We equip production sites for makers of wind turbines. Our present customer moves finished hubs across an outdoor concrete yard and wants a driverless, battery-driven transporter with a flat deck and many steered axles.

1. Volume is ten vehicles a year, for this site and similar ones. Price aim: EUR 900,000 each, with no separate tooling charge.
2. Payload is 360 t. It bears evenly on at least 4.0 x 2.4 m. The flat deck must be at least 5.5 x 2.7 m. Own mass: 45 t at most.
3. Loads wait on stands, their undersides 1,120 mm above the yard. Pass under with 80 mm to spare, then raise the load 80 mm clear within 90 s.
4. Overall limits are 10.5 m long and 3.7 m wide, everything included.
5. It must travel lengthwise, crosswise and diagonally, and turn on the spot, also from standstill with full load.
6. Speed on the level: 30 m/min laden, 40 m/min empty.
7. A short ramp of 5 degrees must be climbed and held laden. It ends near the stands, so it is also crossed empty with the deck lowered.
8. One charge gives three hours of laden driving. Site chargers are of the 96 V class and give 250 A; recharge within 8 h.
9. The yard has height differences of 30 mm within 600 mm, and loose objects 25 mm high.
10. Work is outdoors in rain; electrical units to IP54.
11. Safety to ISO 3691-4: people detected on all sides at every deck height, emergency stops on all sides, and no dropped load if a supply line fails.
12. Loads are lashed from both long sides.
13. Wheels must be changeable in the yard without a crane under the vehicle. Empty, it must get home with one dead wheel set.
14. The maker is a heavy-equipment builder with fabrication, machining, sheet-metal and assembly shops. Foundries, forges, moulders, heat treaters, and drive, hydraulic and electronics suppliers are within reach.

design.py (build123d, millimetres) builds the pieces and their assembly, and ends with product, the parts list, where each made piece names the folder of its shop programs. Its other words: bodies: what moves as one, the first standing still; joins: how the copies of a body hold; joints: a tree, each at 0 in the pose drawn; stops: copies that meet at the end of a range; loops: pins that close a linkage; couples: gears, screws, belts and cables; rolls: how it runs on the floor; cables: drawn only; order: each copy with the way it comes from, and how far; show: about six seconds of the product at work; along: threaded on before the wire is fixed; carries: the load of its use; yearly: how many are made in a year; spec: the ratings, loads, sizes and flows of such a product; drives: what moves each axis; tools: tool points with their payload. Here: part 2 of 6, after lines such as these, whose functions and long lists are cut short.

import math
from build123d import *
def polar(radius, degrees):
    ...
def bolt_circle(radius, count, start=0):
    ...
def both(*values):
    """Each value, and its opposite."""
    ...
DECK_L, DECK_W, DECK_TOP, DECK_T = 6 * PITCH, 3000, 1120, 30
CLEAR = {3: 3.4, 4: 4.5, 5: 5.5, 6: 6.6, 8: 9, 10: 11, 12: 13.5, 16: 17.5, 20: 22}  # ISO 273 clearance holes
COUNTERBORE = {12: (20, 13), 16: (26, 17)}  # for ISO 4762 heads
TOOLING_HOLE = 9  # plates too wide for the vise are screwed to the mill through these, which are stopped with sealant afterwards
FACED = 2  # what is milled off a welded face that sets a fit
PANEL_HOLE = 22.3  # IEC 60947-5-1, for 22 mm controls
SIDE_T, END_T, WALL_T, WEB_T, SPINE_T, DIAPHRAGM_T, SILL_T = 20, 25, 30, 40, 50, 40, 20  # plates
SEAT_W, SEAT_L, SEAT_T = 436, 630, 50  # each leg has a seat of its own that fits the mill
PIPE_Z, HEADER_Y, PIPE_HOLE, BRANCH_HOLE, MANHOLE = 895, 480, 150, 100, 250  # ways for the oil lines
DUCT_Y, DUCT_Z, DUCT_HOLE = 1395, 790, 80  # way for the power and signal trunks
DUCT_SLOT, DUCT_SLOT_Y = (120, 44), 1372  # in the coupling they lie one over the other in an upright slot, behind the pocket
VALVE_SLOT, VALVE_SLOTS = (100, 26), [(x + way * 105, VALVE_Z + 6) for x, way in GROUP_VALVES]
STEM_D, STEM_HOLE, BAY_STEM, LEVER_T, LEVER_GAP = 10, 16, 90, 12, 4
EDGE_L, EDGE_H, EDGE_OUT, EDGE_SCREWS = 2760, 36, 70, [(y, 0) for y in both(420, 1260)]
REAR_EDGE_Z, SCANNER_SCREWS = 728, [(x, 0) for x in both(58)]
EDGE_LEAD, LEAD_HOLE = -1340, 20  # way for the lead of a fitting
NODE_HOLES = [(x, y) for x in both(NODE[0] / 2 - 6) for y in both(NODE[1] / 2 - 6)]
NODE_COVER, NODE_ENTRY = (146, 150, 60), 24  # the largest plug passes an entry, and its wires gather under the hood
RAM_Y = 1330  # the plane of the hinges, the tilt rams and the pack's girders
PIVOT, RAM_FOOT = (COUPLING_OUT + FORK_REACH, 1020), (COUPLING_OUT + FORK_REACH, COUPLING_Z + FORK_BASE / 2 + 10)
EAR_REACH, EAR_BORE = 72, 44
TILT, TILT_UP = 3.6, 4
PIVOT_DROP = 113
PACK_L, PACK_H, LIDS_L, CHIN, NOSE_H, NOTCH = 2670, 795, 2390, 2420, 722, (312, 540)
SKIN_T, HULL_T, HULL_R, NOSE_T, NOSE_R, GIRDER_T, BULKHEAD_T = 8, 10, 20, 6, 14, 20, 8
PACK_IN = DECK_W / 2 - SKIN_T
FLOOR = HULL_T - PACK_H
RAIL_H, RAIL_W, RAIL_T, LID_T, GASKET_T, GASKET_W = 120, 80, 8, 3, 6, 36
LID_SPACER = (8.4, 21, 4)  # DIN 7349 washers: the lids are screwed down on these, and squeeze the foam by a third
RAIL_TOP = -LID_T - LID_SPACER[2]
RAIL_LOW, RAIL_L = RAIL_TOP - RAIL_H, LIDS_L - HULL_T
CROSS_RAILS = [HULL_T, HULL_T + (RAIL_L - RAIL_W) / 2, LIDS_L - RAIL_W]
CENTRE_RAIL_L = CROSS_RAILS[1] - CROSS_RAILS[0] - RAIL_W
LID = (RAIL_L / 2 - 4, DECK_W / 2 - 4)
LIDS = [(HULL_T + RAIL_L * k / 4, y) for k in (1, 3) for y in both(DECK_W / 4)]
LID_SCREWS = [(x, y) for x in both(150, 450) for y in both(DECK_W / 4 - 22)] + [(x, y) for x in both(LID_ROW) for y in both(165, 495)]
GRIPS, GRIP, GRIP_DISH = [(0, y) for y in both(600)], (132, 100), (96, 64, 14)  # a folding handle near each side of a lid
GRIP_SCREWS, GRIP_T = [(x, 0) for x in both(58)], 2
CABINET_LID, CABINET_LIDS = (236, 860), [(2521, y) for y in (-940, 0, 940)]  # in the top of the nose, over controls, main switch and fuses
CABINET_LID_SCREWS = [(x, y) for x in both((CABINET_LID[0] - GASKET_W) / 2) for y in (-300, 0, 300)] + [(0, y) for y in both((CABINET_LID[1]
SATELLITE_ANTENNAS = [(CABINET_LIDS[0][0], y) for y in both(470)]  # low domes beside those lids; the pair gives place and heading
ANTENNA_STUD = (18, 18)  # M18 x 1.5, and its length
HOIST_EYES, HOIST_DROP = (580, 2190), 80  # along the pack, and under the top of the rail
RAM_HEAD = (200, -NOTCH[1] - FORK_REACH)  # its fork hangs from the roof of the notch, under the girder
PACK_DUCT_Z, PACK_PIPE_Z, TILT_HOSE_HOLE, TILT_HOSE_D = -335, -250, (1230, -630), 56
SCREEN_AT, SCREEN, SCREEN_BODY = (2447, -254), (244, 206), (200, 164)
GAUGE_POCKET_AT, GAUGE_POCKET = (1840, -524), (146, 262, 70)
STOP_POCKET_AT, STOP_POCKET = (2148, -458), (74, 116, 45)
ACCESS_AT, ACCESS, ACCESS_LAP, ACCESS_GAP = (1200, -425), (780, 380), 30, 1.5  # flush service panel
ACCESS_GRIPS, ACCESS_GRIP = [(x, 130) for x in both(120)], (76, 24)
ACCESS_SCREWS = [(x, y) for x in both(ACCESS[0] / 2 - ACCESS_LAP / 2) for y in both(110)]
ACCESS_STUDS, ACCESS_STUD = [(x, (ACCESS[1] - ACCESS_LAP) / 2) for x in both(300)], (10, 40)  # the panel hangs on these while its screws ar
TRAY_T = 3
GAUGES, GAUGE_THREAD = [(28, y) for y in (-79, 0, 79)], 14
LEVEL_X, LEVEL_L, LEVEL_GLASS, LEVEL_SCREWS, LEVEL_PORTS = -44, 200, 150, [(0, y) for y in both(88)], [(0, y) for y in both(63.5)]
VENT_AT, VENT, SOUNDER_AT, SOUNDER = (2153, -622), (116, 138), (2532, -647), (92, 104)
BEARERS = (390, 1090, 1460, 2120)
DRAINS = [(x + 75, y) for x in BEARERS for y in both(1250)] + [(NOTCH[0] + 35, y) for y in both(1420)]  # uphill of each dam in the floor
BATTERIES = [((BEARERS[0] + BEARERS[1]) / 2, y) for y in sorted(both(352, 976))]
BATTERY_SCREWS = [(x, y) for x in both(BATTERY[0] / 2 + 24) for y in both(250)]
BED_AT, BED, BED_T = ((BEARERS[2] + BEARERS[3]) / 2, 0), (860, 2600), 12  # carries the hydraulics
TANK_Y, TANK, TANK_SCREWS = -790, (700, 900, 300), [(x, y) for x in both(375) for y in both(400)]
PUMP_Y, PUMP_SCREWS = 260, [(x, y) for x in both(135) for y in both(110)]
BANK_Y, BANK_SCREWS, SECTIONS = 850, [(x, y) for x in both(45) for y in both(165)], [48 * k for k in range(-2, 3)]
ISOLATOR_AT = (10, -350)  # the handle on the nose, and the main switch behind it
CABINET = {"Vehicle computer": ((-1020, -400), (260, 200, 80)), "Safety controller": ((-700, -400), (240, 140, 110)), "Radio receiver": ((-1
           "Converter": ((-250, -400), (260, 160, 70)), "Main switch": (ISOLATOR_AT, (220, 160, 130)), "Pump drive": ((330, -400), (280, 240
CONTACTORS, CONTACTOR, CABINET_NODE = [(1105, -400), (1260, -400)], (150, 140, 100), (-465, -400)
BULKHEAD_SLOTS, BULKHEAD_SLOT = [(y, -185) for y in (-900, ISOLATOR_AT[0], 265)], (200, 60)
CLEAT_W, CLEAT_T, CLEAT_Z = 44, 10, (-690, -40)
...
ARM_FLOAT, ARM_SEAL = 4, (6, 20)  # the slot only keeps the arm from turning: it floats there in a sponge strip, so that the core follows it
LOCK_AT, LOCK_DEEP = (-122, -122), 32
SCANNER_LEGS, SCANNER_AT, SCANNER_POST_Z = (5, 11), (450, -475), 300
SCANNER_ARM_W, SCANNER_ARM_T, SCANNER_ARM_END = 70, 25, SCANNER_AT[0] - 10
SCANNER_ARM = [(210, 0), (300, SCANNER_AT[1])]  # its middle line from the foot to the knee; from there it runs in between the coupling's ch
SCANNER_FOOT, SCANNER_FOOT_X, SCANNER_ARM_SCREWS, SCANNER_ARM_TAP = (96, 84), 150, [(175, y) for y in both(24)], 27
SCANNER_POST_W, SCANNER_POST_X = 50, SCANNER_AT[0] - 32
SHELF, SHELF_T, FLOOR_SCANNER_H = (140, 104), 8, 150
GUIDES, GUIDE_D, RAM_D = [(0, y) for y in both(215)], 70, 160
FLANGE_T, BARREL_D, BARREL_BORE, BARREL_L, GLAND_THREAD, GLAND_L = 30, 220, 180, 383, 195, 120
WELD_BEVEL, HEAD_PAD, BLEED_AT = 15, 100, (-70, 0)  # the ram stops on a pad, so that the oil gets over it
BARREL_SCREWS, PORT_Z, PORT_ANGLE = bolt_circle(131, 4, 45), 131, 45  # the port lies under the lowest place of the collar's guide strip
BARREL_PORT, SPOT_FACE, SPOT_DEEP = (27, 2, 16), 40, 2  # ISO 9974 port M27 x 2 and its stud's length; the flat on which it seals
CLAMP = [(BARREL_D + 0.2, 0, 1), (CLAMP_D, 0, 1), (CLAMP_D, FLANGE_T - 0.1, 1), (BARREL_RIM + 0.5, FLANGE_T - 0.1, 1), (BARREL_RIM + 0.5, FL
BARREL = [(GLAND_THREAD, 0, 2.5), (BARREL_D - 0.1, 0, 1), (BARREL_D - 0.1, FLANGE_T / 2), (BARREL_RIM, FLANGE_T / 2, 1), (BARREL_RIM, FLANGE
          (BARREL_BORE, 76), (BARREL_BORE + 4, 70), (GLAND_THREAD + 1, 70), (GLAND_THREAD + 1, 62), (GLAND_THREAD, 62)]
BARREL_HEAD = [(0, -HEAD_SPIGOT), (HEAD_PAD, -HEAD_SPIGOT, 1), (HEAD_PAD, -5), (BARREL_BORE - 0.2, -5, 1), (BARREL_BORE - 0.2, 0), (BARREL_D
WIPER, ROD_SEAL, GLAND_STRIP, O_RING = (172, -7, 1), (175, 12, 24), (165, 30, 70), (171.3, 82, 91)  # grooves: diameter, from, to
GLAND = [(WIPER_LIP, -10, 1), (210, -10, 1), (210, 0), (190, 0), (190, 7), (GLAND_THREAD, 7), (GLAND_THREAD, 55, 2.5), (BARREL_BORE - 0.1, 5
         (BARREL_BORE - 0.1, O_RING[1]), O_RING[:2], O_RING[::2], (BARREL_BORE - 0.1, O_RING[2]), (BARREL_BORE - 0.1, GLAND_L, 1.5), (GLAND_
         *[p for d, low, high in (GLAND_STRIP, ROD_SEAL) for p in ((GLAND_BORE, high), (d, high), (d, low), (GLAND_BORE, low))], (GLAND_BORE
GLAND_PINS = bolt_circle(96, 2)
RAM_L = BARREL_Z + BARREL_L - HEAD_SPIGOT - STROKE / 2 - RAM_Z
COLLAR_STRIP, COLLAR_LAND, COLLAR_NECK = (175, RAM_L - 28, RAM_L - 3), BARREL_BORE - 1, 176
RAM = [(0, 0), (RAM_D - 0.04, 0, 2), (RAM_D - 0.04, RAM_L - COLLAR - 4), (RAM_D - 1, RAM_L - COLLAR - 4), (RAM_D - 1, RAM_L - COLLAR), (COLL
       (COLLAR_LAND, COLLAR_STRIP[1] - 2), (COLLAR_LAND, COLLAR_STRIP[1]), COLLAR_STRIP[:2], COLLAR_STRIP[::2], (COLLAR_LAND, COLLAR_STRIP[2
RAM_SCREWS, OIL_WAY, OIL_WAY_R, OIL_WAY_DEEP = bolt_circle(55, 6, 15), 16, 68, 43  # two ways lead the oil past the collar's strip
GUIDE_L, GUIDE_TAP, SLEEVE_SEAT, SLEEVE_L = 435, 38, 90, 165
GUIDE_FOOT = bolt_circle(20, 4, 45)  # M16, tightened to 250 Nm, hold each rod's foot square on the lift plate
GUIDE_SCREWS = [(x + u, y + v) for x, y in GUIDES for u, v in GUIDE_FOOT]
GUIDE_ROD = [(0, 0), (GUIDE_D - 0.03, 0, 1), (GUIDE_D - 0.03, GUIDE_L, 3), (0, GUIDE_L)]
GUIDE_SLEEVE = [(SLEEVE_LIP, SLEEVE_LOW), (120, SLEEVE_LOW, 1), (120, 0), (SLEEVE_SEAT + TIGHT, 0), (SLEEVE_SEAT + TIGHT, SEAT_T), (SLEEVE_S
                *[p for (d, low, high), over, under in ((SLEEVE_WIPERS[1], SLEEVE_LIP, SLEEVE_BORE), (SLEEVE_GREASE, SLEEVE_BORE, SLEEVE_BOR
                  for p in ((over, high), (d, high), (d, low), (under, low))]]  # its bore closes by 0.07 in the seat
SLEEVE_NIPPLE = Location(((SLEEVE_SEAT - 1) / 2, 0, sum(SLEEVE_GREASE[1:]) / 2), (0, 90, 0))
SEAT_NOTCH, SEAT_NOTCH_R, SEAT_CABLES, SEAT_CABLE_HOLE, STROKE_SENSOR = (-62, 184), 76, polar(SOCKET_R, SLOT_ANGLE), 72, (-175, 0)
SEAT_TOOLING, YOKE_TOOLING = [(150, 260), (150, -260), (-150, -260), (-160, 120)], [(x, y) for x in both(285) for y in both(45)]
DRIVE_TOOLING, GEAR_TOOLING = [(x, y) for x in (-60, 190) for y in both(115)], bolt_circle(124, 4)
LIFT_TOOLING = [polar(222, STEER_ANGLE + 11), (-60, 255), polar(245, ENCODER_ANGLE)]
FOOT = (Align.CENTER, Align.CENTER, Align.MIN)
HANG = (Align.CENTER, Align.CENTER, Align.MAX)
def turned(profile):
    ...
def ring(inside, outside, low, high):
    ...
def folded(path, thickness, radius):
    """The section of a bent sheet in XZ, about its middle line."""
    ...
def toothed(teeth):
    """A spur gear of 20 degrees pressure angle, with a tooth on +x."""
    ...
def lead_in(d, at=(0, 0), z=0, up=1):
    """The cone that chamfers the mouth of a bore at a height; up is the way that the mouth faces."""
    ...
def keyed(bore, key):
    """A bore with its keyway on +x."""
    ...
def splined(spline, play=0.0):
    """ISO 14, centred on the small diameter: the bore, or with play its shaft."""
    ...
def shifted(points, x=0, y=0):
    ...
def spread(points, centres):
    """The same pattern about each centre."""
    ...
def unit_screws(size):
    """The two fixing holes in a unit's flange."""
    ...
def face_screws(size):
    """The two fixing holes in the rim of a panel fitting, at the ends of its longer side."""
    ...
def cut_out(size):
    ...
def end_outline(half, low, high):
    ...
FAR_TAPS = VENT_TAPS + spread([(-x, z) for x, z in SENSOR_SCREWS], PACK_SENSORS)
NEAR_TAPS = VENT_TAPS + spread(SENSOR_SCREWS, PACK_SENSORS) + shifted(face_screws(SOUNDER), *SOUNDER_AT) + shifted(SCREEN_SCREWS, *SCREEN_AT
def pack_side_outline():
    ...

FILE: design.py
def make_near_side():
    with BuildPart() as side:
        extrude(pack_side_outline(), SKIN_T)
        with BuildSketch():
            with Locations(GAUGE_POCKET_AT):
                RectangleRounded(*GAUGE_POCKET[:2], 4)
            with Locations(SCREEN_AT):
                RectangleRounded(*SCREEN_BODY, 5)
            with Locations(SOUNDER_AT):
                RectangleRounded(*cut_out(SOUNDER), 5)
        extrude(amount=SKIN_T, mode=Mode.SUBTRACT)
        with Locations(*NEAR_TAPS):
            Hole(6 / 2)
    return side.part


def make_far_side():
    """Sensors, stop button and vent as on the near side"""
    with BuildPart() as side:
        extrude(pack_side_outline(), SKIN_T)
        with Locations(*FAR_TAPS):
            Hole(6 / 2)
    return side.part


def make_access_panel():
    with BuildPart() as panel:
        with BuildSketch():
            RectangleRounded(*[size - 2 * ACCESS_GAP for size in ACCESS], 10 - ACCESS_GAP)
            with Locations(*ACCESS_GRIPS):
                SlotOverall(*ACCESS_GRIP, mode=Mode.SUBTRACT)
        extrude(amount=SKIN_T)
        with Locations(*ACCESS_SCREWS):
            Hole(CLEAR[6] / 2)
    return panel.part


def make_access_rim():
    """Welded behind the side; the panel lies on it."""
    with BuildPart() as rim:
        with BuildSketch():
            RectangleRounded(*[size + 2 * ACCESS_LAP for size in ACCESS], 10)
            RectangleRounded(*[size - 2 * ACCESS_LAP for size in ACCESS], 10, mode=Mode.SUBTRACT)
        extrude(amount=SKIN_T)
        with Locations(*ACCESS_SCREWS):
            Hole(6 / 2)
        with Locations(*ACCESS_STUDS):
            Hole(CLEAR[ACCESS_STUD[0]] / 2)
    return rim.part


REAR_PATH = [(HULL_T / 2, RAIL_TOP), (HULL_T / 2, HULL_T / 2 - NOTCH[1]), (NOTCH[0] + HULL_T / 2, HULL_T / 2 - NOTCH[1]), (NOTCH[0] + HULL_T / 2, FLOOR)]
FLOOR_KNEE = (CHIN - HULL_T / 2 * math.tan(math.radians(CHIN_ANGLE / 2)), HULL_T / 2 - PACK_H)
FLOOR_PATH = [(NOTCH[0], FLOOR_KNEE[1]), FLOOR_KNEE, shifted([polar(252, CHIN_ANGLE)], *FLOOR_KNEE)[0]]
NOSE_PATH = [(PACK_L - NOSE_T / 2, -NOSE_H), (PACK_L - NOSE_T / 2, -NOSE_T / 2), (LIDS_L + 1, -NOSE_T / 2)]
STRAP_SEAT = Location((STRAP_X, 0, -PACK_H + (STRAP_X - CHIN) * math.tan(math.radians(CHIN_ANGLE))), (0, 180 - CHIN_ANGLE, 0))  # z points down, out of the floor


def make_pack_rear():
    """Steps round the notch in which the tilt rams lie."""
    with BuildPart() as rear:
        extrude(folded(REAR_PATH, HULL_T, HULL_R), PACK_IN, both=True)
        with BuildSketch(Plane.YZ):
            with Locations((0, PACK_PIPE_Z)):
                Circle(PIPE_HOLE / 2)
            with Locations(*[(y, PACK_DUCT_Z) for y in both(DUCT_SLOT_Y)]):
                SlotOverall(*DUCT_SLOT, rotation=90)
        extrude(amount=HULL_T, mode=Mode.SUBTRACT)
        with BuildSketch(Plane.YZ.offset(NOTCH[0])):
            with Locations(*[(y, TILT_HOSE_HOLE[1]) for y in both(TILT_HOSE_HOLE[0])]):
                Circle(TILT_HOSE_D / 2)
        extrude(amount=HULL_T, mode=Mode.SUBTRACT)
    return rear.part


def make_pack_floor():
    with BuildPart() as floor:
        extrude(folded(FLOOR_PATH, HULL_T, HULL_R), PACK_IN, both=True)
        with Locations(STRAP_SEAT):
            Hole(6 / 2, HULL_T)
        with Locations(*[(x, y, FLOOR) for x, y in DRAINS]):
            Hole(LEAD_HOLE / 2, HULL_T)
    return floor.part


def make_girder():
    """Carries the pack from its hinge and ram to the bulkhead."""
    ease = HULL_R + HULL_T
    with BuildPart() as girder:
        with BuildSketch() as outline:
            Polygon((HULL_T, RAIL_LOW), (HULL_T, HULL_T - NOTCH[1]), (NOTCH[0] + HULL_T, HULL_T - NOTCH[1]), (NOTCH[0] + HULL_T, FLOOR), (LIDS_L, FLOOR), (LIDS_L, RAIL_LOW), align=None)
            fillet(outline.vertices().sort_by_distance((HULL_T, -NOTCH[1], 0))[0], HULL_R)
            fillet(outline.vertices().sort_by_distance((NOTCH[0], -NOTCH[1], 0))[0], ease)
            with Locations(*[(x, (RAIL_LOW + FLOOR) / 2 - 30) for x in (800, 1350, 1900)]):
                SlotOverall(400, 320, mode=Mode.SUBTRACT)
        extrude(amount=GIRDER_T)
    return girder.part


def make_ear_gusset():
    """Fills the rear rail behind a hinge's ear, and takes its pull down to the girder."""
    with BuildPart() as gusset:
        Box(RAIL_W - RAIL_T, RAIL_H - 2 * RAIL_T, GIRDER_T, align=Align.MIN)
    return gusset.part


CABINET_TAPS = [p for at, size in (*CABINET.values(), (CABINET_NODE, NODE_COVER)) for p in shifted(unit_screws(size), *at)] + spread(unit_screws(CONTACTOR), CONTACTORS)
CABINET_NODE_TAPS = shifted(NODE_HOLES, *CABINET_NODE)


def make_bulkhead():
    with BuildPart() as plate:
        extrude(end_outline(RAM_Y + GIRDER_T / 2, FLOOR, -NOSE_T), BULKHEAD_T)
        with BuildSketch():
            with Locations(*BULKHEAD_SLOTS):
                SlotOverall(*BULKHEAD_SLOT)
        extrude(amount=BULKHEAD_T, mode=Mode.SUBTRACT)
        with Locations(*CABINET_TAPS):
            Hole(6 / 2)
        with Locations(*CABINET_NODE_TAPS):
            Hole(4 / 2)
    return plate.part


def channel():
    """Section of rails and bearers in YZ: the back on y = 0, the top flange under z = 0."""
    with BuildSketch(Plane.YZ) as sketch:
        Rectangle(RAIL_W, RAIL_H, align=(Align.MIN, Align.MAX))
        with Locations((RAIL_T, -RAIL_T)):
            Rectangle(RAIL_W, RAIL_H - 2 * RAIL_T, align=(Align.MIN, Align.MAX), mode=Mode.SUBTRACT)
    return sketch.sketch


RAIL_TAPS = [(x - HULL_T, y + DECK_W / 2) for x, y in spread(LID_SCREWS, LIDS) if y < -DECK_W / 2 + RAIL_W]
CENTRE_RAIL_TAPS = [(x - HULL_T - RAIL_W, y + RAIL_W / 2) for x, y in spread(LID_SCREWS, LIDS[:2]) if abs(y) < RAIL_W]
CROSS_RAIL_TAPS = [(y + DECK_W / 2 - RAIL_W, x - CROSS_RAILS[1]) for x, y in spread(LID_SCREWS, LIDS) if 0 < x - CROSS_RAILS[1] < RAIL_W]  # the end rails use one row of the two
BEARER_L = 2 * RAM_Y - GIRDER_T
BEARER_TAPS = [(y + BEARER_L / 2, x - BEARERS[1] - RAIL_H / 2) for x, y in spread(BATTERY_SCREWS, BATTERIES) if x > BEARERS[1]]  # along the bearer, and across its back


def make_near_rail():
    return side_rail([x - HULL_T for x in HOIST_EYES])


def make_far_rail():
    """Lies turned round, so its eyes count from the other end."""
    return side_rail([RAIL_L + HULL_T - x for x in HOIST_EYES])


def side_rail(eyes):
    with BuildPart() as rail:
        extrude(channel(), RAIL_L)
        with Locations(*RAIL_TAPS):
            Hole(8 / 2, RAIL_T)
        with Locations(*[Location((x, 0, -HOIST_DROP), (90, 0, 0)) for x in eyes]):
            Hole(CLEAR[20] / 2, RAIL_T)
    return rail.part


def make_cross_rail():
    with BuildPart() as rail:
        extrude(channel(), DECK_W - 2 * RAIL_W)
        with Locations(*CROSS_RAIL_TAPS):
            Hole(8 / 2, RAIL_T)
    return rail.part


def make_centre_rail():
    with BuildPart() as rail:
        extrude(channel(), CENTRE_RAIL_L)
        with Locations(*CENTRE_RAIL_TAPS):
            Hole(8 / 2, RAIL_T)
    return rail.part


def make_bearer():
    with BuildPart() as bearer:
        extrude(channel(), BEARER_L)
        with Locations(*[Location((x, 0, z), (90, 0, 0)) for x, z in BEARER_TAPS]):
            Hole(8 / 2, RAIL_T)
    return bearer.part


BED_TAPS = shifted(TANK_SCREWS, 0, TANK_Y) + shifted(PUMP_SCREWS, 0, PUMP_Y) + shifted(BANK_SCREWS, 0, BANK_Y)


def make_bed_plate():
    with BuildPart() as bed:
        Box(*BED, BED_T, align=FOOT)
        with Locations(*BED_TAPS):
            Hole(10 / 2)
    return bed.part


def make_lid():
    with BuildPart() as lid:
        with BuildSketch():
            RectangleRounded(*LID, 5)
            with Locations(*GRIPS):
                RectangleRounded(GRIP_DISH[0] + 2, GRIP_DISH[1] + 2, 8, mode=Mode.SUBTRACT)
        extrude(amount=LID_T)
        with Locations(*LID_SCREWS):
            Hole(CLEAR[8] / 2)
        with Locations(*spread(GRIP_SCREWS, GRIPS)):
            Hole(CLEAR[6] / 2)
    return lid.part


def make_cabinet_lid():
    with BuildPart() as lid:
        with BuildSketch():
            RectangleRounded(*CABINET_LID, 5)
        extrude(amount=LID_T)
        with Locations(*CABINET_LID_SCREWS):
            Hole(CLEAR[8] / 2)
    return lid.part


def gasket_for(lid, screws):
    with BuildPart() as gasket:
        with BuildSketch():
            RectangleRounded(*lid, 5)
            RectangleRounded(*[size - 2 * GASKET_W for size in lid], 10, mode=Mode.SUBTRACT)
        extrude(amount=GASKET_T)
        with Locations(*screws):
            Hole(LID_SPACER[1] / 2 + 0.5)
    return gasket.part


def make_lid_gasket():
    return gasket_for(LID, LID_SCREWS)


def make_cabinet_gasket():
    return gasket_for(CABINET_LID, CABINET_LID_SCREWS)


CLEAT_TAPS = [(0, z) for y, z in NOSE_SCREWS if y > 0]


def make_nose_cleat():
    with BuildPart() as cleat:
        extrude(end_outline(CLEAT_W / 2, *CLEAT_Z), CLEAT_T)
        with Locations(*CLEAT_TAPS):
            Hole(8 / 2)
    return cleat.part


NOSE_FITTINGS = [(HEADLAMP, HEADLAMPS), (FLASHER, FLASHERS), (SERVICE_SOCKET, SERVICE_SOCKETS), (CHARGE_SOCKET, [CHARGE_SOCKET_AT])]
FITTING_TAPS = [p for size, places in NOSE_FITTINGS for p in spread(face_screws(size), places)] + shifted(face_screws(PENDANT_SOCKET), *PENDANT_SOCKET_AT)
NOSE_TAPS = FITTING_TAPS + shifted(EDGE_SCREWS, 0, NOSE_EDGE_Z) + shifted(SCANNER_SCREWS, *NOSE_SCANNER)
NOSE_CONTROLS = [NOSE_STOP, ISOLATOR_AT, *BUTTONS]
NOSE_TOP_TAPS = spread(CABINET_LID_SCREWS, CABINET_LIDS)


def make_nose_panel():
    """Front and top of the control cabinet, in one bend."""
    with BuildPart() as panel:
        extrude(folded(NOSE_PATH, NOSE_T, NOSE_R), PACK_IN - 1, both=True)
        with BuildSketch(Plane.YZ.offset(PACK_L - NOSE_T)):
            for size, places in NOSE_FITTINGS:
                with Locations(*places):
                    if min(size) > 100:
                        RectangleRounded(*cut_out(size), 5)
                    else:
                        Circle(LEAD_HOLE / 2)
            for d, places in ((PANEL_HOLE, NOSE_CONTROLS), (LEAD_HOLE, [NOSE_SCANNER, (EDGE_LEAD, NOSE_EDGE_Z)]), (CLEAR[8], NOSE_SCREWS), (6, NOSE_TAPS),
                              (PENDANT_HOLE, [PENDANT_SOCKET_AT]), (ANTENNA_STUD[0] + 0.5, [RADIO_ANTENNA])):
                with Locations(*places):
                    Circle(d / 2)
        extrude(amount=NOSE_T, mode=Mode.SUBTRACT)
        with BuildSketch():
            with Locations(*CABINET_LIDS):
                RectangleRounded(*[size - 2 * GASKET_W for size in CABINET_LID], 10)
            with Locations(*NOSE_TOP_TAPS):
                Circle(8 / 2)
            with Locations(*SATELLITE_ANTENNAS):
                Circle(ANTENNA_STUD[0] / 2 + 0.25)
        extrude(amount=-NOSE_T, mode=Mode.SUBTRACT)
    return panel.part

def tray_path(inside, depth):
    return [(x * (inside + TRAY_T) / 2, z) for x, z in ((-1, depth), (-1, -TRAY_T / 2), (1, -TRAY_T / 2), (1, depth))]


def tray(size):
    """A recess folded from a cross-shaped blank, its floor on z = 0; the corners are welded shut."""
    wide, high, deep = size
    with BuildPart() as box:
        extrude(folded(tray_path(wide, deep), TRAY_T, TRAY_T), high / 2 - TRAY_T, both=True)
        extrude(folded(tray_path(high, deep), TRAY_T, TRAY_T).rotate(Axis.Z, 90), wide / 2 - TRAY_T, both=True)
    return box.part


def make_gauge_pocket():
    with BuildPart() as pocket:
        add(tray(GAUGE_POCKET))
        with Locations(*GAUGES):
            Hole(GAUGE_THREAD / 2 + 0.25)
        with Locations(*shifted(LEVEL_SCREWS, LEVEL_X)):
            Hole(CLEAR[6] / 2)
        with Locations(*shifted(LEVEL_PORTS, LEVEL_X)):
            Hole(LEAD_HOLE / 2)
    return pocket.part


def make_stop_pocket():
    with BuildPart() as pocket:
        add(tray(STOP_POCKET))
        Hole(PANEL_HOLE / 2)
    return pocket.part


# ---------------------------------------------------------------- bogie
def flank(grow=0.0, short=0.0):
    """The upper flank of a drive plate, so far out from its edge: over the axle, and at the nose."""
    return shifted([polar(grow, PLATE_LEAN)], *shifted([polar(short, PLATE_LEAN - 90)], 0, PLATE_BACK)[0]) + shifted([polar(PLATE_NOSE + grow, PLATE_LEAN)], MOTOR_X)


def nose_line(grow=0.0, short=0.0):
    """From over the axle, round the gearmotor, to under the axle."""
    (x0, y0), (x1, y1) = flank(grow, short)
    with BuildLine() as line:
        Line((x0, y0), (x1, y1))
        ThreePointArc((x1, y1), (MOTOR_X + PLATE_NOSE + grow, 0), (x1, -y1))
        Line((x1, -y1), (x0, -y0))
    return line.line


def front_outline(grow=0.0, short=0.0):
    x, y = flank(grow, short)[0]
    with BuildSketch() as sketch:
        with BuildLine():
            add(nose_line(grow, short))
            Line((x, -y), (x, y))
        make_face()
    return sketch.sketch


def back_ring(inside, outside):
    """Half a ring behind the axle, by its radii."""
    with BuildSketch() as sketch:
        Circle(outside)
        Circle(inside, mode=Mode.SUBTRACT)
        split(bisect_by=Plane.YZ, keep=Keep.BOTTOM)
    return sketch.sketch


def on_nose(grow, z, angles=GUARD_SCREWS):
    return [Pos(MOTOR_X, 0, z) * Rot(0, 0, angle) * Location((PLATE_NOSE + grow, 0, 0), (0, 90, 0)) for angle in angles]


def on_back(grow, z):
    return [Pos(0, 0, z) * Rot(0, 0, 180 + angle) * Location((PLATE_BACK + grow, 0, 0), (0, 90, 0)) for angle in GUARD_SCREWS]


def make_drive_plate():
    """One side of the carrier: the axle is shrunk into it, and a gearmotor hangs on its nose."""
    with BuildPart() as plate:
        with BuildSketch():
            with BuildLine():
                add(nose_line())
                ThreePointArc((0, -PLATE_BACK), (-PLATE_BACK, 0), (0, PLATE_BACK))
            make_face()
        extrude(amount=PLATE_T, dir=(0, 0, 1))
        Hole(AXLE_SEAT / 2)
        add(lead_in(AXLE_SEAT, z=PLATE_T), mode=Mode.SUBTRACT)
        with Locations(*DRIVE_TOOLING):
            Hole(TOOLING_HOLE / 2)
        with Locations((MOTOR_X, 0)):
            Hole(MOTOR_SPIGOT / 2)
            Hole(MOTOR_SEAT / 2, MOTOR_SEAT_DEEP)
        with Locations(*[(MOTOR_X + x, y, PLATE_T) for x, y in MOTOR_SCREWS]):
            CounterBoreHole(CLEAR[12] / 2, COUNTERBORE[12][0] / 2, COUNTERBORE[12][1])
        with Locations(*on_back(0, PLATE_T / 2), *on_nose(0, PLATE_T / 2)):
            Hole(8 / 2, 18)
    return plate.part


GUARD_W, GUARD_OUT, GUARD_SCREW_Z = GUARD_Y[1] - GUARD_Y[0], GUARD_BED + GUARD_T, PLATE_IN + PLATE_T / 2 - GUARD_Y[0]
GUARD_NIPPLE = on_nose(GUARD_OUT, GUARD_NIPPLE_Y - GUARD_Y[0], [0])[0]


def make_gear_guard():
    """The front half of a gear case. It draws off over the nose with the wheel in place, and lays open the mesh and the gearmotor's screws."""
    with BuildPart() as guard:
        with BuildSketch():
            add(nose_line(GUARD_BED + GUARD_T / 2, GUARD_JOINT))
            trace(line_width=GUARD_T)
        extrude(amount=GUARD_W, dir=(0, 0, 1))
        with Locations(*on_nose(GUARD_OUT, GUARD_SCREW_Z)):
            Hole(CLEAR[8] / 2, 2 * GUARD_T)
        with Locations(GUARD_NIPPLE):
            Hole(GREASE_THREAD / 2, 2 * GUARD_T)  # M10 x 1
    return guard.part


def make_guard_cover():
    """Closes the front half toward the tyre, as far as the hub's flange."""
    with BuildPart() as cover:
        extrude(front_outline(GUARD_OUT, GUARD_JOINT), COVER_T, dir=(0, 0, 1))
        Cylinder(COVER_BORE / 2, COVER_T, align=FOOT, mode=Mode.SUBTRACT)
    return cover.part


def make_back_guard():
    with BuildPart() as guard:
        extrude(back_ring(PLATE_BACK + GUARD_BED, PLATE_BACK + GUARD_OUT), GUARD_W)
        with Locations(*on_back(GUARD_OUT, GUARD_SCREW_Z)):
            Hole(CLEAR[8] / 2, 2 * GUARD_T)
    return guard.part


def make_back_cover():
    with BuildPart() as cover:
        extrude(back_ring(COVER_BORE / 2, PLATE_BACK + GUARD_OUT), COVER_T)
    return cover.part


def make_carrier_lug():
    half = [(PLATE_IN, LUG_LOW - ROCKER_Z), (PLATE_IN, LUG_TOP), (PLATE_IN - LUG_LAND, LUG_CROWN)]
    with BuildPart() as lug:
        with BuildSketch():
            Polygon(*half, *[(-x, y) for x, y in half[::-1]], align=None)
        extrude(amount=LUG_T)
        Hole(LUG_BORE / 2)
        with Locations((0, 0, LUG_T)):
            Hole(BUSH_SEAT / 2, FACED)
        add(lead_in(LUG_BORE, z=BUSH_L), mode=Mode.SUBTRACT)
        with Locations((0, LUG_TOP - LUG_REBATE[0], LUG_T)):
            Box(2 * PLATE_IN, 2 * LUG_REBATE[0], LUG_REBATE[1], align=(Align.CENTER, Align.MIN, Align.MAX), mode=Mode.SUBTRACT)
    return lug.part


def make_rocker_bush():
    with BuildPart() as bush:
        revolve(turned(ROCKER_BUSH), Axis.Z)
    return bush.part


def make_rocker_pin():
    with BuildPart() as pin:
        revolve(turned(ROCKER_PIN), Axis.Z)
        with Locations((0, KEEPER_FLAT, PIN_END - 0.1)):
            Box(ROCKER_D, ROCKER_D, KEEPER_T + 0.2, align=(Align.CENTER, Align.MIN, Align.MIN), mode=Mode.SUBTRACT)  # the keeper's slot
        for (_, end, *_), s in ((ROCKER_PIN[0], -1), (ROCKER_PIN[-1], 1)):
            with Locations(Location((0, 0, end), (90 - 90 * s, 0, 0))):
                Hole(GREASE_THREAD / 2, 10)  # M10 x 1
                Hole((GREASE_THREAD - 1) / 2, abs(end) - GREASE_AT + 3)
            with Locations(Location((ROCKER_D / 2, 0, s * GREASE_AT), (0, 90, 0))):
                Hole(GREASE_HOLE / 2, ROCKER_D / 2)
    return pin.part


def make_keeper():
    with BuildPart() as keeper:
        with BuildSketch():
            with Locations((0, KEEPER_FLAT + 0.2)):
                RectangleRounded(*KEEPER, 5, align=(Align.CENTER, Align.MIN))
        extrude(amount=KEEPER_T)
        with Locations(*KEEPER_SCREWS):
            Hole(CLEAR[10] / 2)
    return keeper.part


def make_axle():
    with BuildPart() as axle:
        revolve(turned(AXLE), Axis.Z)
    return axle.part


def make_hub():
    with BuildPart() as hub:
        revolve(turned(HUB), Axis.Z)
        with Locations(*[Location((x, y, GEAR_IN + GEAR_W), (180, 0, 0)) for x, y in GEAR_SCREWS]):
            Hole(12 / 2, 25)
        with Locations(*[(x, y, CAP_SEAT) for x, y in CAP_SCREWS]):
            Hole(8 / 2, 18)
    return hub.part


def make_hub_cap():
    with BuildPart() as cap:
        revolve(turned(HUB_CAP), Axis.Z)
        with Locations(*CAP_SCREWS):
            Hole(CLEAR[8] / 2)
        with Locations(*CAP_JACKS):
            Hole(8 / 2)
        Hole(GREASE_THREAD / 2)  # M10 x 1
    return cap.part


def make_wheel_gear():
    with BuildPart() as gear:
        extrude(toothed(WHEEL_TEETH), GEAR_W)
        Hole(GEAR_SEAT / 2)
        with Locations(*[Location(p, (180, 0, 0)) for p in GEAR_SCREWS]):
            CounterBoreHole(CLEAR[12] / 2, COUNTERBORE[12][0] / 2, COUNTERBORE[12][1])
        with Locations(*GEAR_TOOLING):
            Hole(TOOLING_HOLE / 2)
    return gear.part


def make_wheel_pinion():
    with BuildPart() as gear:
        extrude(toothed(PINION_TEETH), GEAR_W)
        extrude(splined(PINION_SPLINE), GEAR_W, mode=Mode.SUBTRACT)
        with Locations((0, 0, GEAR_W)):
            Hole(PINION_RECESS / 2, RECESS_DEEP)  # for the circlip
        with Locations(*PINION_WINDOWS):
            Hole(PINION_WINDOW / 2)
    return gear.part


def make_yoke_plate():
    """Deep enough to spread the lugs' load round the slewing ring's toothed race; its ends cover the gearmotors."""
    half_x, half_y = YOKE[0] / 2, YOKE[1] / 2
    half = [(half_x, -YOKE_END), (half_x, YOKE_END), (YOKE_WAIST, half_y), (-YOKE_WAIST, half_y)]
    with BuildPart() as plate:
        with BuildSketch() as outline:
            Polygon(*half, *[(-x, -y) for x, y in half], align=None)
            fillet(outline.vertices(), 60)
            Circle(YOKE_HOLE / 2, mode=Mode.SUBTRACT)
        extrude(amount=YOKE_T)
        (pilot, rim), seat = RING_SEAT, YOKE_T - RING_SEAT_DEEP
        revolve(turned([(pilot, seat), (rim, seat), (rim, YOKE_T), (pilot - 2 * RING_LEAD_IN, YOKE_T), (pilot, YOKE_T - RING_LEAD_IN)]), Axis.Z, mode=Mode.SUBTRACT)
        add(lead_in(YOKE_HOLE, z=YOKE_T), mode=Mode.SUBTRACT)
        for reach, deep in TYRE_ROOMS:
            with BuildSketch():
                with Locations(*[(0, y) for y in both(half_y)]):
                    RectangleRounded(2 * reach, 2 * (half_y - TYRE_ROOM_Y), TYRE_ROOM_R)
            extrude(amount=deep, mode=Mode.SUBTRACT)
        with Locations(*[(x, y, YOKE_T) for x, y in SLIP_EARS]):
            Hole(6 / 2, 16)
        with Locations(*YOKE_TOOLING):
            Hole(TOOLING_HOLE / 2)
        with Locations(*OUTER_SCREWS):
            Hole(16 / 2)
    return plate.part


def make_stop_block():
    """Stands on the yoke inside the slewing ring, and runs in the lift plate's groove. Its foot is bevelled all round for the weld."""
    inside, outside = (2 * r for r in STOP_R)
    with BuildPart() as block:
        revolve(turned([(inside, 0, STOP_BEVEL), (outside, 0, STOP_BEVEL), (outside, STOP_H), (inside, STOP_H)]), Axis.Z)
        with BuildSketch(Plane.YZ.offset(STOP_TIP)) as length:
            Rectangle(STOP_L, STOP_H, align=(Align.CENTER, Align.MIN))
            chamfer(length.vertices().group_by(Axis.Y)[0], STOP_BEVEL)
        extrude(amount=STOP_R[1], mode=Mode.INTERSECT)
    return block.part


def stop_groove():
    """A ring round the steering axis, less the wedge whose flanks the block's ends meet flat."""
    apex = -STOP_L / 2 / math.sin(math.radians(STOP_AT))
    (flank_x, flank_y), = shifted([polar(2 * GROOVE_R[1], STOP_AT)], apex)
    with BuildSketch() as sketch:
        Circle(GROOVE_R[1])
        Circle(GROOVE_R[0], mode=Mode.SUBTRACT)
        Polygon((apex, 0), (flank_x, flank_y), (flank_x, -flank_y), align=None, mode=Mode.SUBTRACT)
        fillet(sketch.vertices().filter_by(lambda corner: corner.X < 0), GROOVE_CORNER)
    return sketch.sketch


def make_yoke_lug():
    with BuildPart() as lug:
        with BuildSketch():
            Circle(YOKE_LUG_R)
            Rectangle(2 * YOKE_LUG_R, YOKE_Z - ROCKER_Z, align=(Align.CENTER, Align.MIN))
        extrude(amount=YOKE_LUG_T)
        Hole(ROCKER_D / 2)
        with Locations((0, BUSH_SEAT / 2)):
            Box(2 * YOKE_LUG_R, 2 * YOKE_LUG_R, FACED, align=(Align.CENTER, Align.MAX, Align.MIN), mode=Mode.SUBTRACT)  # the thrust face, open below for the bush's flange to enter
        add(lead_in(ROCKER_D, z=YOKE_LUG_T), mode=Mode.SUBTRACT)
        with Locations(*[(x, y, YOKE_LUG_T) for x, y in KEEPER_SCREWS]):
            Hole(10 / 2, 22)
    return lug.part


def make_lift_plate():
    """Ram and guide rods stand on it; the slewing ring's inner race hangs under it."""
    with BuildPart() as plate:
        with BuildSketch():
            Circle(LIFT_R)
            for (x, y), radius in ((GUIDES[0], 55), (GUIDES[1], 55), (STEER_AT, STEER_PAD / 2), (ENCODER_AT, 48), (polar(SLOT_END - CABLE_SLOT[1] / 2, SLOT_ANGLE), CABLE_SLOT[1] / 2 + SLOT_RIM)):
                with Locations((x / 2, y / 2)):
                    SlotCenterToCenter(math.hypot(x, y), 2 * radius, rotation=math.degrees(math.atan2(y, x)))
            with Locations(STEER_AT):
                RectangleRounded(STEER_PAD, STEER_PAD, 18)
            offset(amount=10)
            offset(amount=-10)  # rounds the inside corners
            with Locations(polar(CABLE_SLOT_R, SLOT_ANGLE)):
                SlotOverall(*CABLE_SLOT, rotation=SLOT_ANGLE, mode=Mode.SUBTRACT)
        extrude(amount=LIFT_T)
        with Locations((0, 0, LIFT_T)):
            Hole(RAM_D / 2, SOCKET_DEEP)
            with Locations(*RAM_SCREWS):
                Hole(CLEAR[20] / 2)
            with Locations(*GUIDES):
                Hole(GUIDE_D / 2, SOCKET_DEEP)
            with Locations(*GUIDE_SCREWS):
                Hole(CLEAR[16] / 2)
            with Locations(*shifted(ENCODER_SCREWS, *ENCODER_AT)):
                Hole(5 / 2, 14)
            with Locations(LOCK_AT):
                Hole(16 / 2, LOCK_DEEP + 4)
            with Locations(*shifted(STEER_SCREWS, *STEER_AT)):
                Hole(10 / 2, STEER_TAP)
            with Locations(*SCANNER_ARM_SCREWS):
                Hole(12 / 2, SCANNER_ARM_TAP)
        add([lead_in(RAM_D, z=LIFT_T)] + [lead_in(GUIDE_D, at, LIFT_T) for at in GUIDES], mode=Mode.SUBTRACT)
        with Locations(*INNER_SCREWS):
            Hole(CLEAR[16] / 2)
        with Locations(*LIFT_TOOLING):
            Hole(TOOLING_HOLE / 2)
        with Locations(STEER_AT):
            Hole(STEER_SPIGOT / 2)
        with Locations(ENCODER_AT):
            Hole(ENCODER_SPIGOT / 2)
        Cylinder(RING_PILOT / 2, PILOT_DEEP, align=FOOT, mode=Mode.SUBTRACT)
        with Locations(*[Location(p, (180, 0, 0)) for p in GUIDE_SCREWS]):
            Hole(COUNTERBORE[16][0] / 2, COUNTERBORE[16][1])
        extrude(stop_groove().rotate(Axis.Z, STOP_ANGLE), PILOT_DEEP + GROOVE_DEEP, dir=(0, 0, 1), mode=Mode.SUBTRACT)
    return plate.part


def make_scanner_arm():
    """Lies on the lift plate, and reaches out over the circle that the wheels sweep."""
    root, knee = (Vector(p) for p in SCANNER_ARM)
    with BuildPart() as arm:
        with BuildSketch():
            with Locations((SCANNER_FOOT_X, 0)):
                RectangleRounded(*SCANNER_FOOT, 10, align=(Align.MIN, Align.CENTER))
            with Locations((root + knee) / 2):
                SlotCenterToCenter((knee - root).length, SCANNER_ARM_W, rotation=math.degrees(math.atan2((knee - root).Y, (knee - root).X)))
            with Locations(knee):
                Rectangle(SCANNER_ARM_END - knee.X, SCANNER_ARM_W, align=(Align.MIN, Align.CENTER))
        extrude(amount=SCANNER_ARM_T)
        with Locations(*SCANNER_ARM_SCREWS):
            Hole(CLEAR[12] / 2)
    return arm.part


def make_scanner_post():
    with BuildPart() as post:
        extrude(end_outline(SCANNER_POST_W / 2, SCANNER_POST_Z, LIFT_TOP), SCANNER_ARM_T)
    return post.part


def make_scanner_shelf():
    """The scanner's plug stands in a notch, from which water runs off."""
    with BuildPart() as shelf:
        with BuildSketch():
            RectangleRounded(*SHELF, 10)
            with Locations((0, -SHELF[1] / 2)):
                SlotCenterToCenter(SHELF[1], LEAD_HOLE, rotation=90, mode=Mode.SUBTRACT)
        extrude(amount=SHELF_T)
        with Locations(*SCANNER_SCREWS):
            Hole(6 / 2)
    return shelf.part


def make_steering_pinion():
    with BuildPart() as gear:
        extrude(toothed(STEER_TEETH), STEER_PINION_W)
        extrude(splined(STEER_SPLINE), STEER_PINION_W, mode=Mode.SUBTRACT)
        with Locations((0, 0, STEER_PINION_W)):
            Hole(STEER_RECESS / 2, RECESS_DEEP)  # for the circlip
    return gear.part


ENCODER_KEY = (4, 2.5, 1.8)


def make_encoder_pinion():
    with BuildPart() as gear:
        extrude(toothed(STEER_TEETH), ENCODER_PINION_W)
        extrude(keyed(ENCODER_SHAFT, ENCODER_KEY), ENCODER_PINION_W, mode=Mode.SUBTRACT)
    return gear.part


PORT = Location((BARREL_D / 2 - 1 - SPOT_DEEP, 0, PORT_Z), (0, 90, 0))


def make_barrel():
    with BuildPart() as barrel:
        revolve(turned(BARREL), Axis.Z)
        with Locations(PORT):
            Cylinder(SPOT_FACE / 2, 2 * SPOT_DEEP, align=FOOT, mode=Mode.SUBTRACT)
            Hole(BARREL_PORT[0] / 2, 25)
    return barrel.part


def make_barrel_clamp():
    with BuildPart() as clamp:
        revolve(turned(CLAMP), Axis.Z)
        with Locations(*BARREL_SCREWS):
            Hole(12 / 2)
    return clamp.part


def make_barrel_head():
    with BuildPart() as head:
        revolve(turned(BARREL_HEAD), Axis.Z)
        with Locations(BLEED_AT):
            Hole(10 / 2)  # M10 x 1
    return head.part


def make_gland():
    with BuildPart() as gland:
        revolve(turned(GLAND), Axis.Z)
        with Locations(*[Location((x, y, -10), (180, 0, 0)) for x, y in GLAND_PINS]):
            Hole(8 / 2, 6)  # for a face spanner
    return gland.part


OIL_INLETS = [Location((s * COLLAR_NECK / 2, 0, RAM_L - OIL_WAY_DEEP), (0, s * 90, 0)) for s in (-1, 1)]


def make_ram():
    """Its collar is guided in the barrel, and meets the head at one end of the stroke and the gland at the other."""
    with BuildPart() as ram:
        revolve(turned(RAM), Axis.Z)
        with Locations(*[Location(p, (180, 0, 0)) for p in RAM_SCREWS]):
            Hole(20 / 2, 40)
        with Locations(*[(x, 0, RAM_L) for x in both(OIL_WAY_R)]):
            Hole(OIL_WAY / 2, OIL_WAY_DEEP)
        with Locations(*OIL_INLETS):
            Hole(OIL_WAY / 2, (COLLAR_NECK + OIL_WAY) / 2 - OIL_WAY_R + 1)
    return ram.part


def make_guide_rod():
    """Quenched and tempered bar. The pair carries the bogie's steering torque into the frame, held at both ends: by the foot's screws and by the sleeve."""
    with BuildPart() as rod:
        revolve(turned(GUIDE_ROD), Axis.Z)
        with Locations(*[Location(p, (180, 0, 0)) for p in GUIDE_FOOT]):
            Hole(16 / 2, GUIDE_TAP)
    return rod.part


def make_guide_sleeve():
    with BuildPart() as sleeve:
        revolve(turned(GUIDE_SLEEVE), Axis.Z)
        with Locations(SLEEVE_NIPPLE):
            Hole(GREASE_THREAD / 2, 12)  # M10 x 1
    return sleeve.part


# ---------------------------------------------------------------- bought: fasteners, bearings and seals
def cap_screw(d, length):
    """ISO 4762."""
    head, key = {4: (7, 3), 5: (8.5, 4), 6: (10, 5), 8: (13, 6), 10: (16, 8), 12: (18, 10), 16: (24, 14), 20: (30, 17)}[d]
    with BuildPart() as screw:
        revolve(turned([(0, -length), (d, -length, 0.5), (d, 0), (head, 0), (head, d, d / 12), (0, d)]), Axis.Z)
        with BuildSketch(Plane.XY.offset(d)):
            RegularPolygon(key / 2, 6, major_radius=False)
        extrude(amount=-0.55 * d, mode=Mode.SUBTRACT)
    return screw.part


def button_screw(d, length):
    """ISO 7380."""
    head, high, key = {6: (10.5, 3.3, 4), 8: (14, 4.4, 5)}[d]
    with BuildPart() as screw:
        revolve(turned([(0, -length), (d, -length, 0.5), (d, 0), (head, 0), (head, 0.2 * high), (0.8 * head, 0.65 * high), (0.48 * head, high), (0, high)]), Axis.Z)
        with BuildSketch(Plane.XY.offset(high)):
            RegularPolygon(key / 2, 6, major_radius=False)
        extrude(amount=-0.6 * high, mode=Mode.SUBTRACT)
    return screw.part


def plain_ring(inside, outside, low, high):
    with BuildPart() as part:
        revolve(ring(inside, outside, low, high), Axis.Z)
    return part.part


def hex_nut(d, flats, high):
    with BuildPart() as nut:
        with BuildSketch():
            RegularPolygon(flats / 2, 6, major_radius=False)
            Circle(d / 2, mode=Mode.SUBTRACT)
        extrude(amount=high)
    return nut.part


def standoff(d, flats, high):
    with BuildPart() as post:
        with BuildSketch():
            RegularPolygon(flats / 2, 6, major_radius=False)
        extrude(amount=high)
        Cylinder(d / 2, 1.5 * d, align=HANG)
        with Locations((0, 0, high)):
            Hole(d / 2, 2 * d)
    return post.part


def raceway(bearing):
    """Diameters of the cup's track, at its back and its front."""
    bore, outside, _, cup = bearing
    back = outside - 0.5 * (outside - bore)
    return back, back + 0.5 * cup


def bearing_cup(bearing):
    """The cone's back lies on z = 0, the cup's back at the full width."""
    _, outside, width, cup = bearing
    back, front = raceway(bearing)
    with BuildPart() as part:
        revolve(turned([(front, width - cup), (outside, width - cup, 0.5), (outside, width, 1.5), (back, width)]), Axis.Z)
    return part.part


def bearing_cone(bearing):
    """The inner ring, with its rollers and cage as one band"""
    bore, _, width, cup = bearing
    back, front = raceway(bearing)
    with BuildPart() as part:
        revolve(turned([(bore, 0, 1.5), (bore + 22, 0), (bore + 22, width - cup), (front - 0.06, width - cup), (back + 1.44, width - 3), (bore + 12, width - 3), (bore + 12, width), (bore, width, 0.5)]), Axis.Z)
    return part.part


def make_tyre_band():
    """The tyre's steel ring. It is 0.35 tight on the hub, and is drawn stretched"""
    with BuildPart() as band:
        revolve(turned([(TYRE_SEAT - TIGHT, TYRE_IN, 1), (TYRE_BAND, TYRE_IN), (TYRE_BAND, TYRE_OUT), (TYRE_SEAT - TIGHT, TYRE_OUT, 1)]), Axis.Z)
    return band.part


def make_tyre():
    """The polyurethane that is cast on the ring."""
    with BuildPart() as tyre:
        revolve(turned([(TYRE_BAND, TYRE_IN), (WHEEL_D, TYRE_IN + 6), (WHEEL_D, TYRE_OUT - 6), (TYRE_BAND, TYRE_OUT)]), Axis.Z)
    return tyre.part


def make_hub_seal():
    with BuildPart() as seal:
        revolve(turned([(AXLE_SEAT + 0.05, 0), (180, 0, 1), (180, 15), (174, 15), (174, 4), (148, 4), (148, 13), (AXLE_SEAT + 0.05, 13)]), Axis.Z)
    return seal.part


def make_axle_nut():
    with BuildPart() as nut:
        revolve(turned([(AXLE_THREAD, 0), (98, 0, 3), (98, 13, 0.5), (AXLE_THREAD, 13)]), Axis.Z)
        with PolarLocations(49, 4):
            Box(7, 8, 13, align=FOOT, mode=Mode.SUBTRACT)
    return nut.part


def o_ring(groove, bore, section):
    """Drawn round, so that it stands into the groove's floor and the bore by its squeeze."""
    with BuildPart() as seal:
        with BuildSketch(Plane.XZ):
            with Locations(((groove[0] + bore) / 4, (groove[1] + groove[2]) / 2)):
                Circle(section / 2)
        revolve(axis=Axis.Z)
    return seal.part


def make_rod_seal():
    d, low, high = ROD_SEAL
    with BuildPart() as seal:
        revolve(turned([(RAM_D - 0.04, low), (d, low), (d, high - 1), (d - 4, high - 1), (d - 7.5, high - 6), (RAM_D + 4, high - 1), (RAM_D - 2, high - 1), (RAM_D - 0.04, high - 5)]), Axis.Z)
    return seal.part

GROMMETS = {"Seat grommet": (SEAT_CABLE_HOLE, SEAT_T), "Web grommet": (PIPE_HOLE, WEB_T), "Branch grommet": (BRANCH_HOLE, SPINE_T), "Wall grommet": (DUCT_HOLE, WALL_T), "Pipe grommet": (PIPE_HOLE, END_T),
            "Hose grommet": (TILT_HOSE_D, HULL_T), "Pack pipe grommet": (PIPE_HOLE, HULL_T), "Stem grommet": (STEM_HOLE, SIDE_T)}


def grommet(name):
    hole, plate = GROMMETS[name]
    with BuildPart() as sleeve:
        revolve(turned([(hole - 6, -3), (hole + 6, -3, 1), (hole + 6, 0), (hole, 0), (hole, plate), (hole + 6, plate), (hole + 6, plate + 3, 1), (hole - 6, plate + 3)]), Axis.Z)
    return sleeve.part


def slot_grommet(slot, plate):
    with BuildPart() as sleeve:
        for grow, low, high, mode in ((0, 0, plate, Mode.ADD), (6, -3, 3, Mode.ADD), (6, plate, 3, Mode.ADD), (-6, -3, plate + 6, Mode.SUBTRACT)):
            with BuildSketch(Plane.XY.offset(low)):
                SlotOverall(*[size + grow for size in slot])
            extrude(amount=high, mode=mode)
    return sleeve.part


def make_slot_plug():
    with BuildPart() as plug:
        for grow, high in ((0, -12), (6, 2)):
            with BuildSketch():
                SlotOverall(*[size + grow for size in VALVE_SLOT])
            extrude(amount=high)
    return plug.part


def make_access_stud():
    with BuildPart() as stud:
        revolve(turned([(0, 0), (ACCESS_STUD[0], 0), (*ACCESS_STUD, 1.5), (0, ACCESS_STUD[1])]), Axis.Z)
    return stud.part


def circlip(groove, outside, thick):
    """DIN 471."""
    with BuildPart() as clip:
        revolve(ring(groove, outside, 0, thick), Axis.Z)
        Box(outside, groove / 9, thick, align=(Align.MIN, Align.CENTER, Align.MIN), mode=Mode.SUBTRACT)
    return clip.part


def split_ring(inside, outside, low, high):
    """A guide strip, cut 3 short, and sprung into its groove."""
    with BuildPart() as strip:
        revolve(ring(inside, outside, low, high), Axis.Z)
        with Locations((0, 0, low)):
            Box(3, outside, high - low, align=(Align.CENTER, Align.MIN, Align.MIN), mode=Mode.SUBTRACT)
    return strip.part


# ---------------------------------------------------------------- bought: drives
RACE_BAND = [(2 * RACE_R, 12), (2 * RACE_R + 23, 23.5), (2 * RACE_R, 35)]  # the rollers between the races


def make_outer_race():
    with BuildPart() as race:
        extrude(toothed(RING_TEETH), RING_H)
        revolve(turned([(0, 0), (2 * RACE_R + 0.1, 0), *shifted(RACE_BAND, 0.1), (2 * RACE_R + 0.1, RING_H), (0, RING_H)]), Axis.Z, mode=Mode.SUBTRACT)
        with Locations(*[(x, y, RING_H) for x, y in OUTER_SCREWS]):
            CounterBoreHole(CLEAR[16] / 2, COUNTERBORE[16][0] / 2, COUNTERBORE[16][1])
    return race.part


def make_inner_race():
    with BuildPart() as race:
        revolve(turned([(RING_BORE, 8), (2 * RACE_R, 8), *RACE_BAND, (2 * RACE_R, RING_H + 2), (RING_PILOT - 0.1, RING_H + 2), (RING_PILOT - 0.1, RING_TOP, 1), (RING_BORE, RING_TOP)]), Axis.Z)
        with Locations(*[(x, y, RING_TOP) for x, y in INNER_SCREWS]):
            Hole(16 / 2, 32)
    return race.part


REDUCER_L, SERVO_END, COVER_END, SERVO_W, SERVO_PLUG = 150, 300, 355, 150, (0, 105, -200)  # from the flange


def servo_section(width):
    with BuildSketch() as sketch:
        Rectangle(width, width)
        chamfer(sketch.vertices(), width / 8)
    return sketch.sketch


def make_wheel_motor():
    """Planetary reducer and servo motor; the flange lies on z = 0."""
    with BuildPart() as motor:
        revolve(turned([(0, -REDUCER_L), (180, -REDUCER_L, 3), (180, -115), (190, -115), (190, 0, 1), (MOTOR_SPIGOT - 0.04, 0), (MOTOR_SPIGOT - 0.04, 10, 1), (80.1, 10), (80.1, -20), (100, -20), (100, -40), (0, -40)]), Axis.Z)
        extrude(Pos(0, 0, -SERVO_END) * servo_section(SERVO_W), SERVO_END - REDUCER_L)
        with Locations((0, SERVO_W / 2, SERVO_PLUG[2])):
            Box(64, 2 * (SERVO_PLUG[1] - SERVO_W / 2), 64)  # plug for power, brake and encoder
        with Locations(*MOTOR_SCREWS):
            Cylinder(12 / 2, MOTOR_THREAD, align=HANG, mode=Mode.SUBTRACT)
    return motor.part


def make_motor_cover():
    """Over brake and encoder."""
    with BuildPart() as cover:
        extrude(Pos(0, 0, -COVER_END) * servo_section(SERVO_W + 6), COVER_END - SERVO_END)
        chamfer(cover.faces().sort_by(Axis.Z)[0].edges(), 4)
    return cover.part


def output_shaft(journal, spline, clip, seat, wide):
    """A gearmotor's shaft: its journal up to the seat, then the spline with a DIN 471 groove."""
    groove = seat + wide - RECESS_DEEP
    with BuildPart() as shaft:
        revolve(turned([*journal, (journal[-1][0], seat), (0, seat)]), Axis.Z)
        extrude(Pos(0, 0, seat) * splined(spline, 0.04), wide)
        revolve(ring(clip[0], clip[1], groove, groove + clip[2] + 0.15), Axis.Z, mode=Mode.SUBTRACT)
    return shaft.part


def make_wheel_motor_shaft():
    return output_shaft([(0, -39.9), (99.9, -39.9), (99.9, -20.1), (80, -20.1)], PINION_SPLINE, PINION_CLIP, GEAR_IN - PLATE_IN - MOTOR_SEAT_DEEP, GEAR_W)


STEER_MOTOR_L, STEER_SEAT = 330, LIFT_TOP - STEER_PINION_Z - STEER_PINION_W


def make_steering_motor():
    """Stands upside down on the lift plate: its body lies toward -z."""
    with BuildPart() as motor:
        revolve(turned([(0, -170), (115, -170, 2), (115, -110), (STEER_D - 4, -110, 2), (STEER_D - 4, 0), (STEER_SPIGOT - 0.04, 0), (STEER_SPIGOT - 0.04, 8, 1), (45.1, 8), (45.1, -15), (54, -15), (54, -30), (0, -30)]), Axis.Z)
        extrude(Pos(0, 0, 20 - STEER_MOTOR_L) * servo_section(80), STEER_MOTOR_L - 190)
        with Locations((0, 0, -STEER_MOTOR_L)):
            Cylinder(13, 20, align=FOOT)  # plug
        with BuildSketch():
            RectangleRounded(STEER_D, STEER_D, 12)
            Circle(STEER_SPIGOT / 2, mode=Mode.SUBTRACT)
            with Locations(*STEER_SCREWS):
                Circle(CLEAR[10] / 2, mode=Mode.SUBTRACT)
        extrude(amount=-STEER_FLANGE_T)
    return motor.part


def make_steering_shaft():
    return output_shaft([(0, -29.9), (53.9, -29.9), (53.9, -15.1), (45, -15.1)], STEER_SPLINE, STEER_CLIP, STEER_SEAT, STEER_PINION_W)


ENCODER_H, ENCODER_FOOT = 46, 5


def make_encoder():
    with BuildPart() as encoder:
        revolve(turned([(0, -ENCODER_H), (58, -ENCODER_H, 3), (58, 0), (ENCODER_SPIGOT - 0.04, 0), (ENCODER_SPIGOT - 0.04, 10, 1), (16.1, 10), (16.1, -8), (24, -8), (24, -16), (0, -16)]), Axis.Z)
        with BuildSketch(Plane.XY.offset(-ENCODER_FOOT)):
            SlotOverall(86, 26, rotation=-25)
            Circle(28, mode=Mode.SUBTRACT)
            with Locations(*[(x, -y) for x, y in ENCODER_SCREWS]):
                Circle(CLEAR[5] / 2, mode=Mode.SUBTRACT)
        extrude(amount=ENCODER_FOOT)
        with Locations(Pos(0, 0, -ENCODER_PLUG[2]) * Rot(0, 0, -ENCODER_PLUG[1]) * Rot(0, 90, 0)):
            Cylinder(7, ENCODER_PLUG[0], align=FOOT)
    return encoder.part


def make_encoder_shaft():
    """With the key that comes in it."""
    d, seat, end = ENCODER_SHAFT - 0.02, LIFT_TOP - ENCODER_PINION_Z - ENCODER_PINION_W, LIFT_TOP - ENCODER_PINION_Z
    with BuildPart() as shaft:
        revolve(turned([(0, -15.9), (23.9, -15.9), (23.9, -8.1), (16, -8.1), (16, seat), (d, seat), (d, end), (11.5, end), (11.5, end + 1.1), (d, end + 1.1), (d, end + 4, 0.5), (0, end + 4)]), Axis.Z)
        with Locations((0, 0, seat + 1)):
            Box(ENCODER_SHAFT / 2 + ENCODER_KEY[2] - 0.3, ENCODER_KEY[0] - 0.04, ENCODER_PINION_W - 2, align=(Align.MIN, Align.CENTER, Align.MIN))
    return shaft.part


SLIP_LEADS = bolt_circle(SLIP_D / 2 - 2, 2, 41)  # where the motors' leads leave the terminal box
SLIP_SOCKETS = [(Rot(0, 0, SLOT_ANGLE) * Pos(SOCKET_R, y)).position for y in both(SOCKET[0] / 2)[::-1]]


def make_slip_housing():
    """Hangs in the yoke's hole by two ears; its terminal box lies between the drive plates."""
    with BuildPart() as housing:
        with BuildSketch(Plane.XY.offset(SLIP_Z[0])):
            Circle(SLIP_D / 2)
            Rectangle(SLIP_D, SLIP_BOX_W, mode=Mode.INTERSECT)
        extrude(amount=SLIP_Z[1] - SLIP_Z[0])
        revolve(turned([(0, SLIP_Z[1]), (SLIP_D, SLIP_Z[1], 1), (SLIP_D, SLIP_Z[2], 2), (0, SLIP_Z[2])]), Axis.Z)
        with BuildSketch(Plane.XY.offset(YOKE_Z + YOKE_T)):
            SlotCenterPoint((0, 0), SLIP_EARS[0], 24)
            with Locations(*SLIP_EARS):
                Circle(CLEAR[6] / 2, mode=Mode.SUBTRACT)
        extrude(amount=SLIP_EAR_T)
        revolve(turned([(0, 400), (SLIP_CORE_D + 20, 400), (SLIP_CORE_D + 20, 440), (SLIP_CORE_D + 0.1, 440), (SLIP_CORE_D + 0.1, SLIP_Z[2]), (0, SLIP_Z[2])]), Axis.Z, mode=Mode.SUBTRACT)
    return housing.part


def arm_outline(grow=0):
    with BuildSketch() as sketch:
        with Locations(polar(CABLE_SLOT_R, SLOT_ANGLE)):
            SlotOverall(*[size + 2 * (grow - ARM_FLOAT) for size in CABLE_SLOT], rotation=SLOT_ANGLE)
    return sketch.sketch


def make_slip_core():
    """Its arm is a duct that runs out under the ram's screws, up inside the slewing ring, and along the lift plate's slot to two sockets."""
    wide, inside, low, high = CABLE_SLOT[1] - 2 * ARM_FLOAT, RING_BORE / 2 - 3, SLIP_Z[2] + 2, LIFT_Z + PILOT_DEEP + 1
    with BuildPart() as core:
        revolve(turned([(0, 400.1), (SLIP_CORE_D + 19.9, 400.1), (SLIP_CORE_D + 19.9, 439.9), (SLIP_CORE_D, 439.9), (SLIP_CORE_D, SLIP_Z[3]), (0, SLIP_Z[3])]), Axis.Z)
        with BuildSketch(Plane.XY.offset(low)):
            with Locations(polar(inside / 2, SLOT_ANGLE)):
                SlotCenterToCenter(inside, wide, rotation=SLOT_ANGLE)
            Circle(inside, mode=Mode.INTERSECT)
        extrude(amount=SLIP_Z[3] - low)
        with BuildSketch(Plane.XY.offset(SLIP_Z[3])):
            add(arm_outline())
            Circle(inside, mode=Mode.INTERSECT)
        extrude(amount=high - SLIP_Z[3])
        extrude(Pos(0, 0, high) * arm_outline(), LIFT_TOP - high)
        with Locations(*[(at.X, at.Y, LIFT_TOP) for at in SLIP_SOCKETS]):
            Cylinder(SOCKET[0] / 2 - 0.5, SOCKET[1], align=FOOT)
    return core.part


def make_arm_seal():
    """Stuck round the slip ring's arm; the slot squeezes it by a third."""
    with BuildPart() as seal:
        extrude(arm_outline(ARM_SEAL[0]), ARM_SEAL[1])
        extrude(arm_outline(), ARM_SEAL[1], mode=Mode.SUBTRACT)
    return seal.part


PACK = Pos(PIVOT[0], 0, PIVOT[1]) * Rot(0, -TILT, 0) * Pos(EAR_REACH, 0, PIVOT_DROP)
RAM_LINE = (PACK * Pos(RAM_HEAD[0], 0, RAM_HEAD[1])).position - Vector(RAM_FOOT[0], 0, RAM_FOOT[1])
TILT_TUBE, TILT_BORE, TILT_PISTON, TILT_PORTS = (52, 255), (72, 208), (117.5, 162.5), (85, 195)  # along the ram, from its rear pin
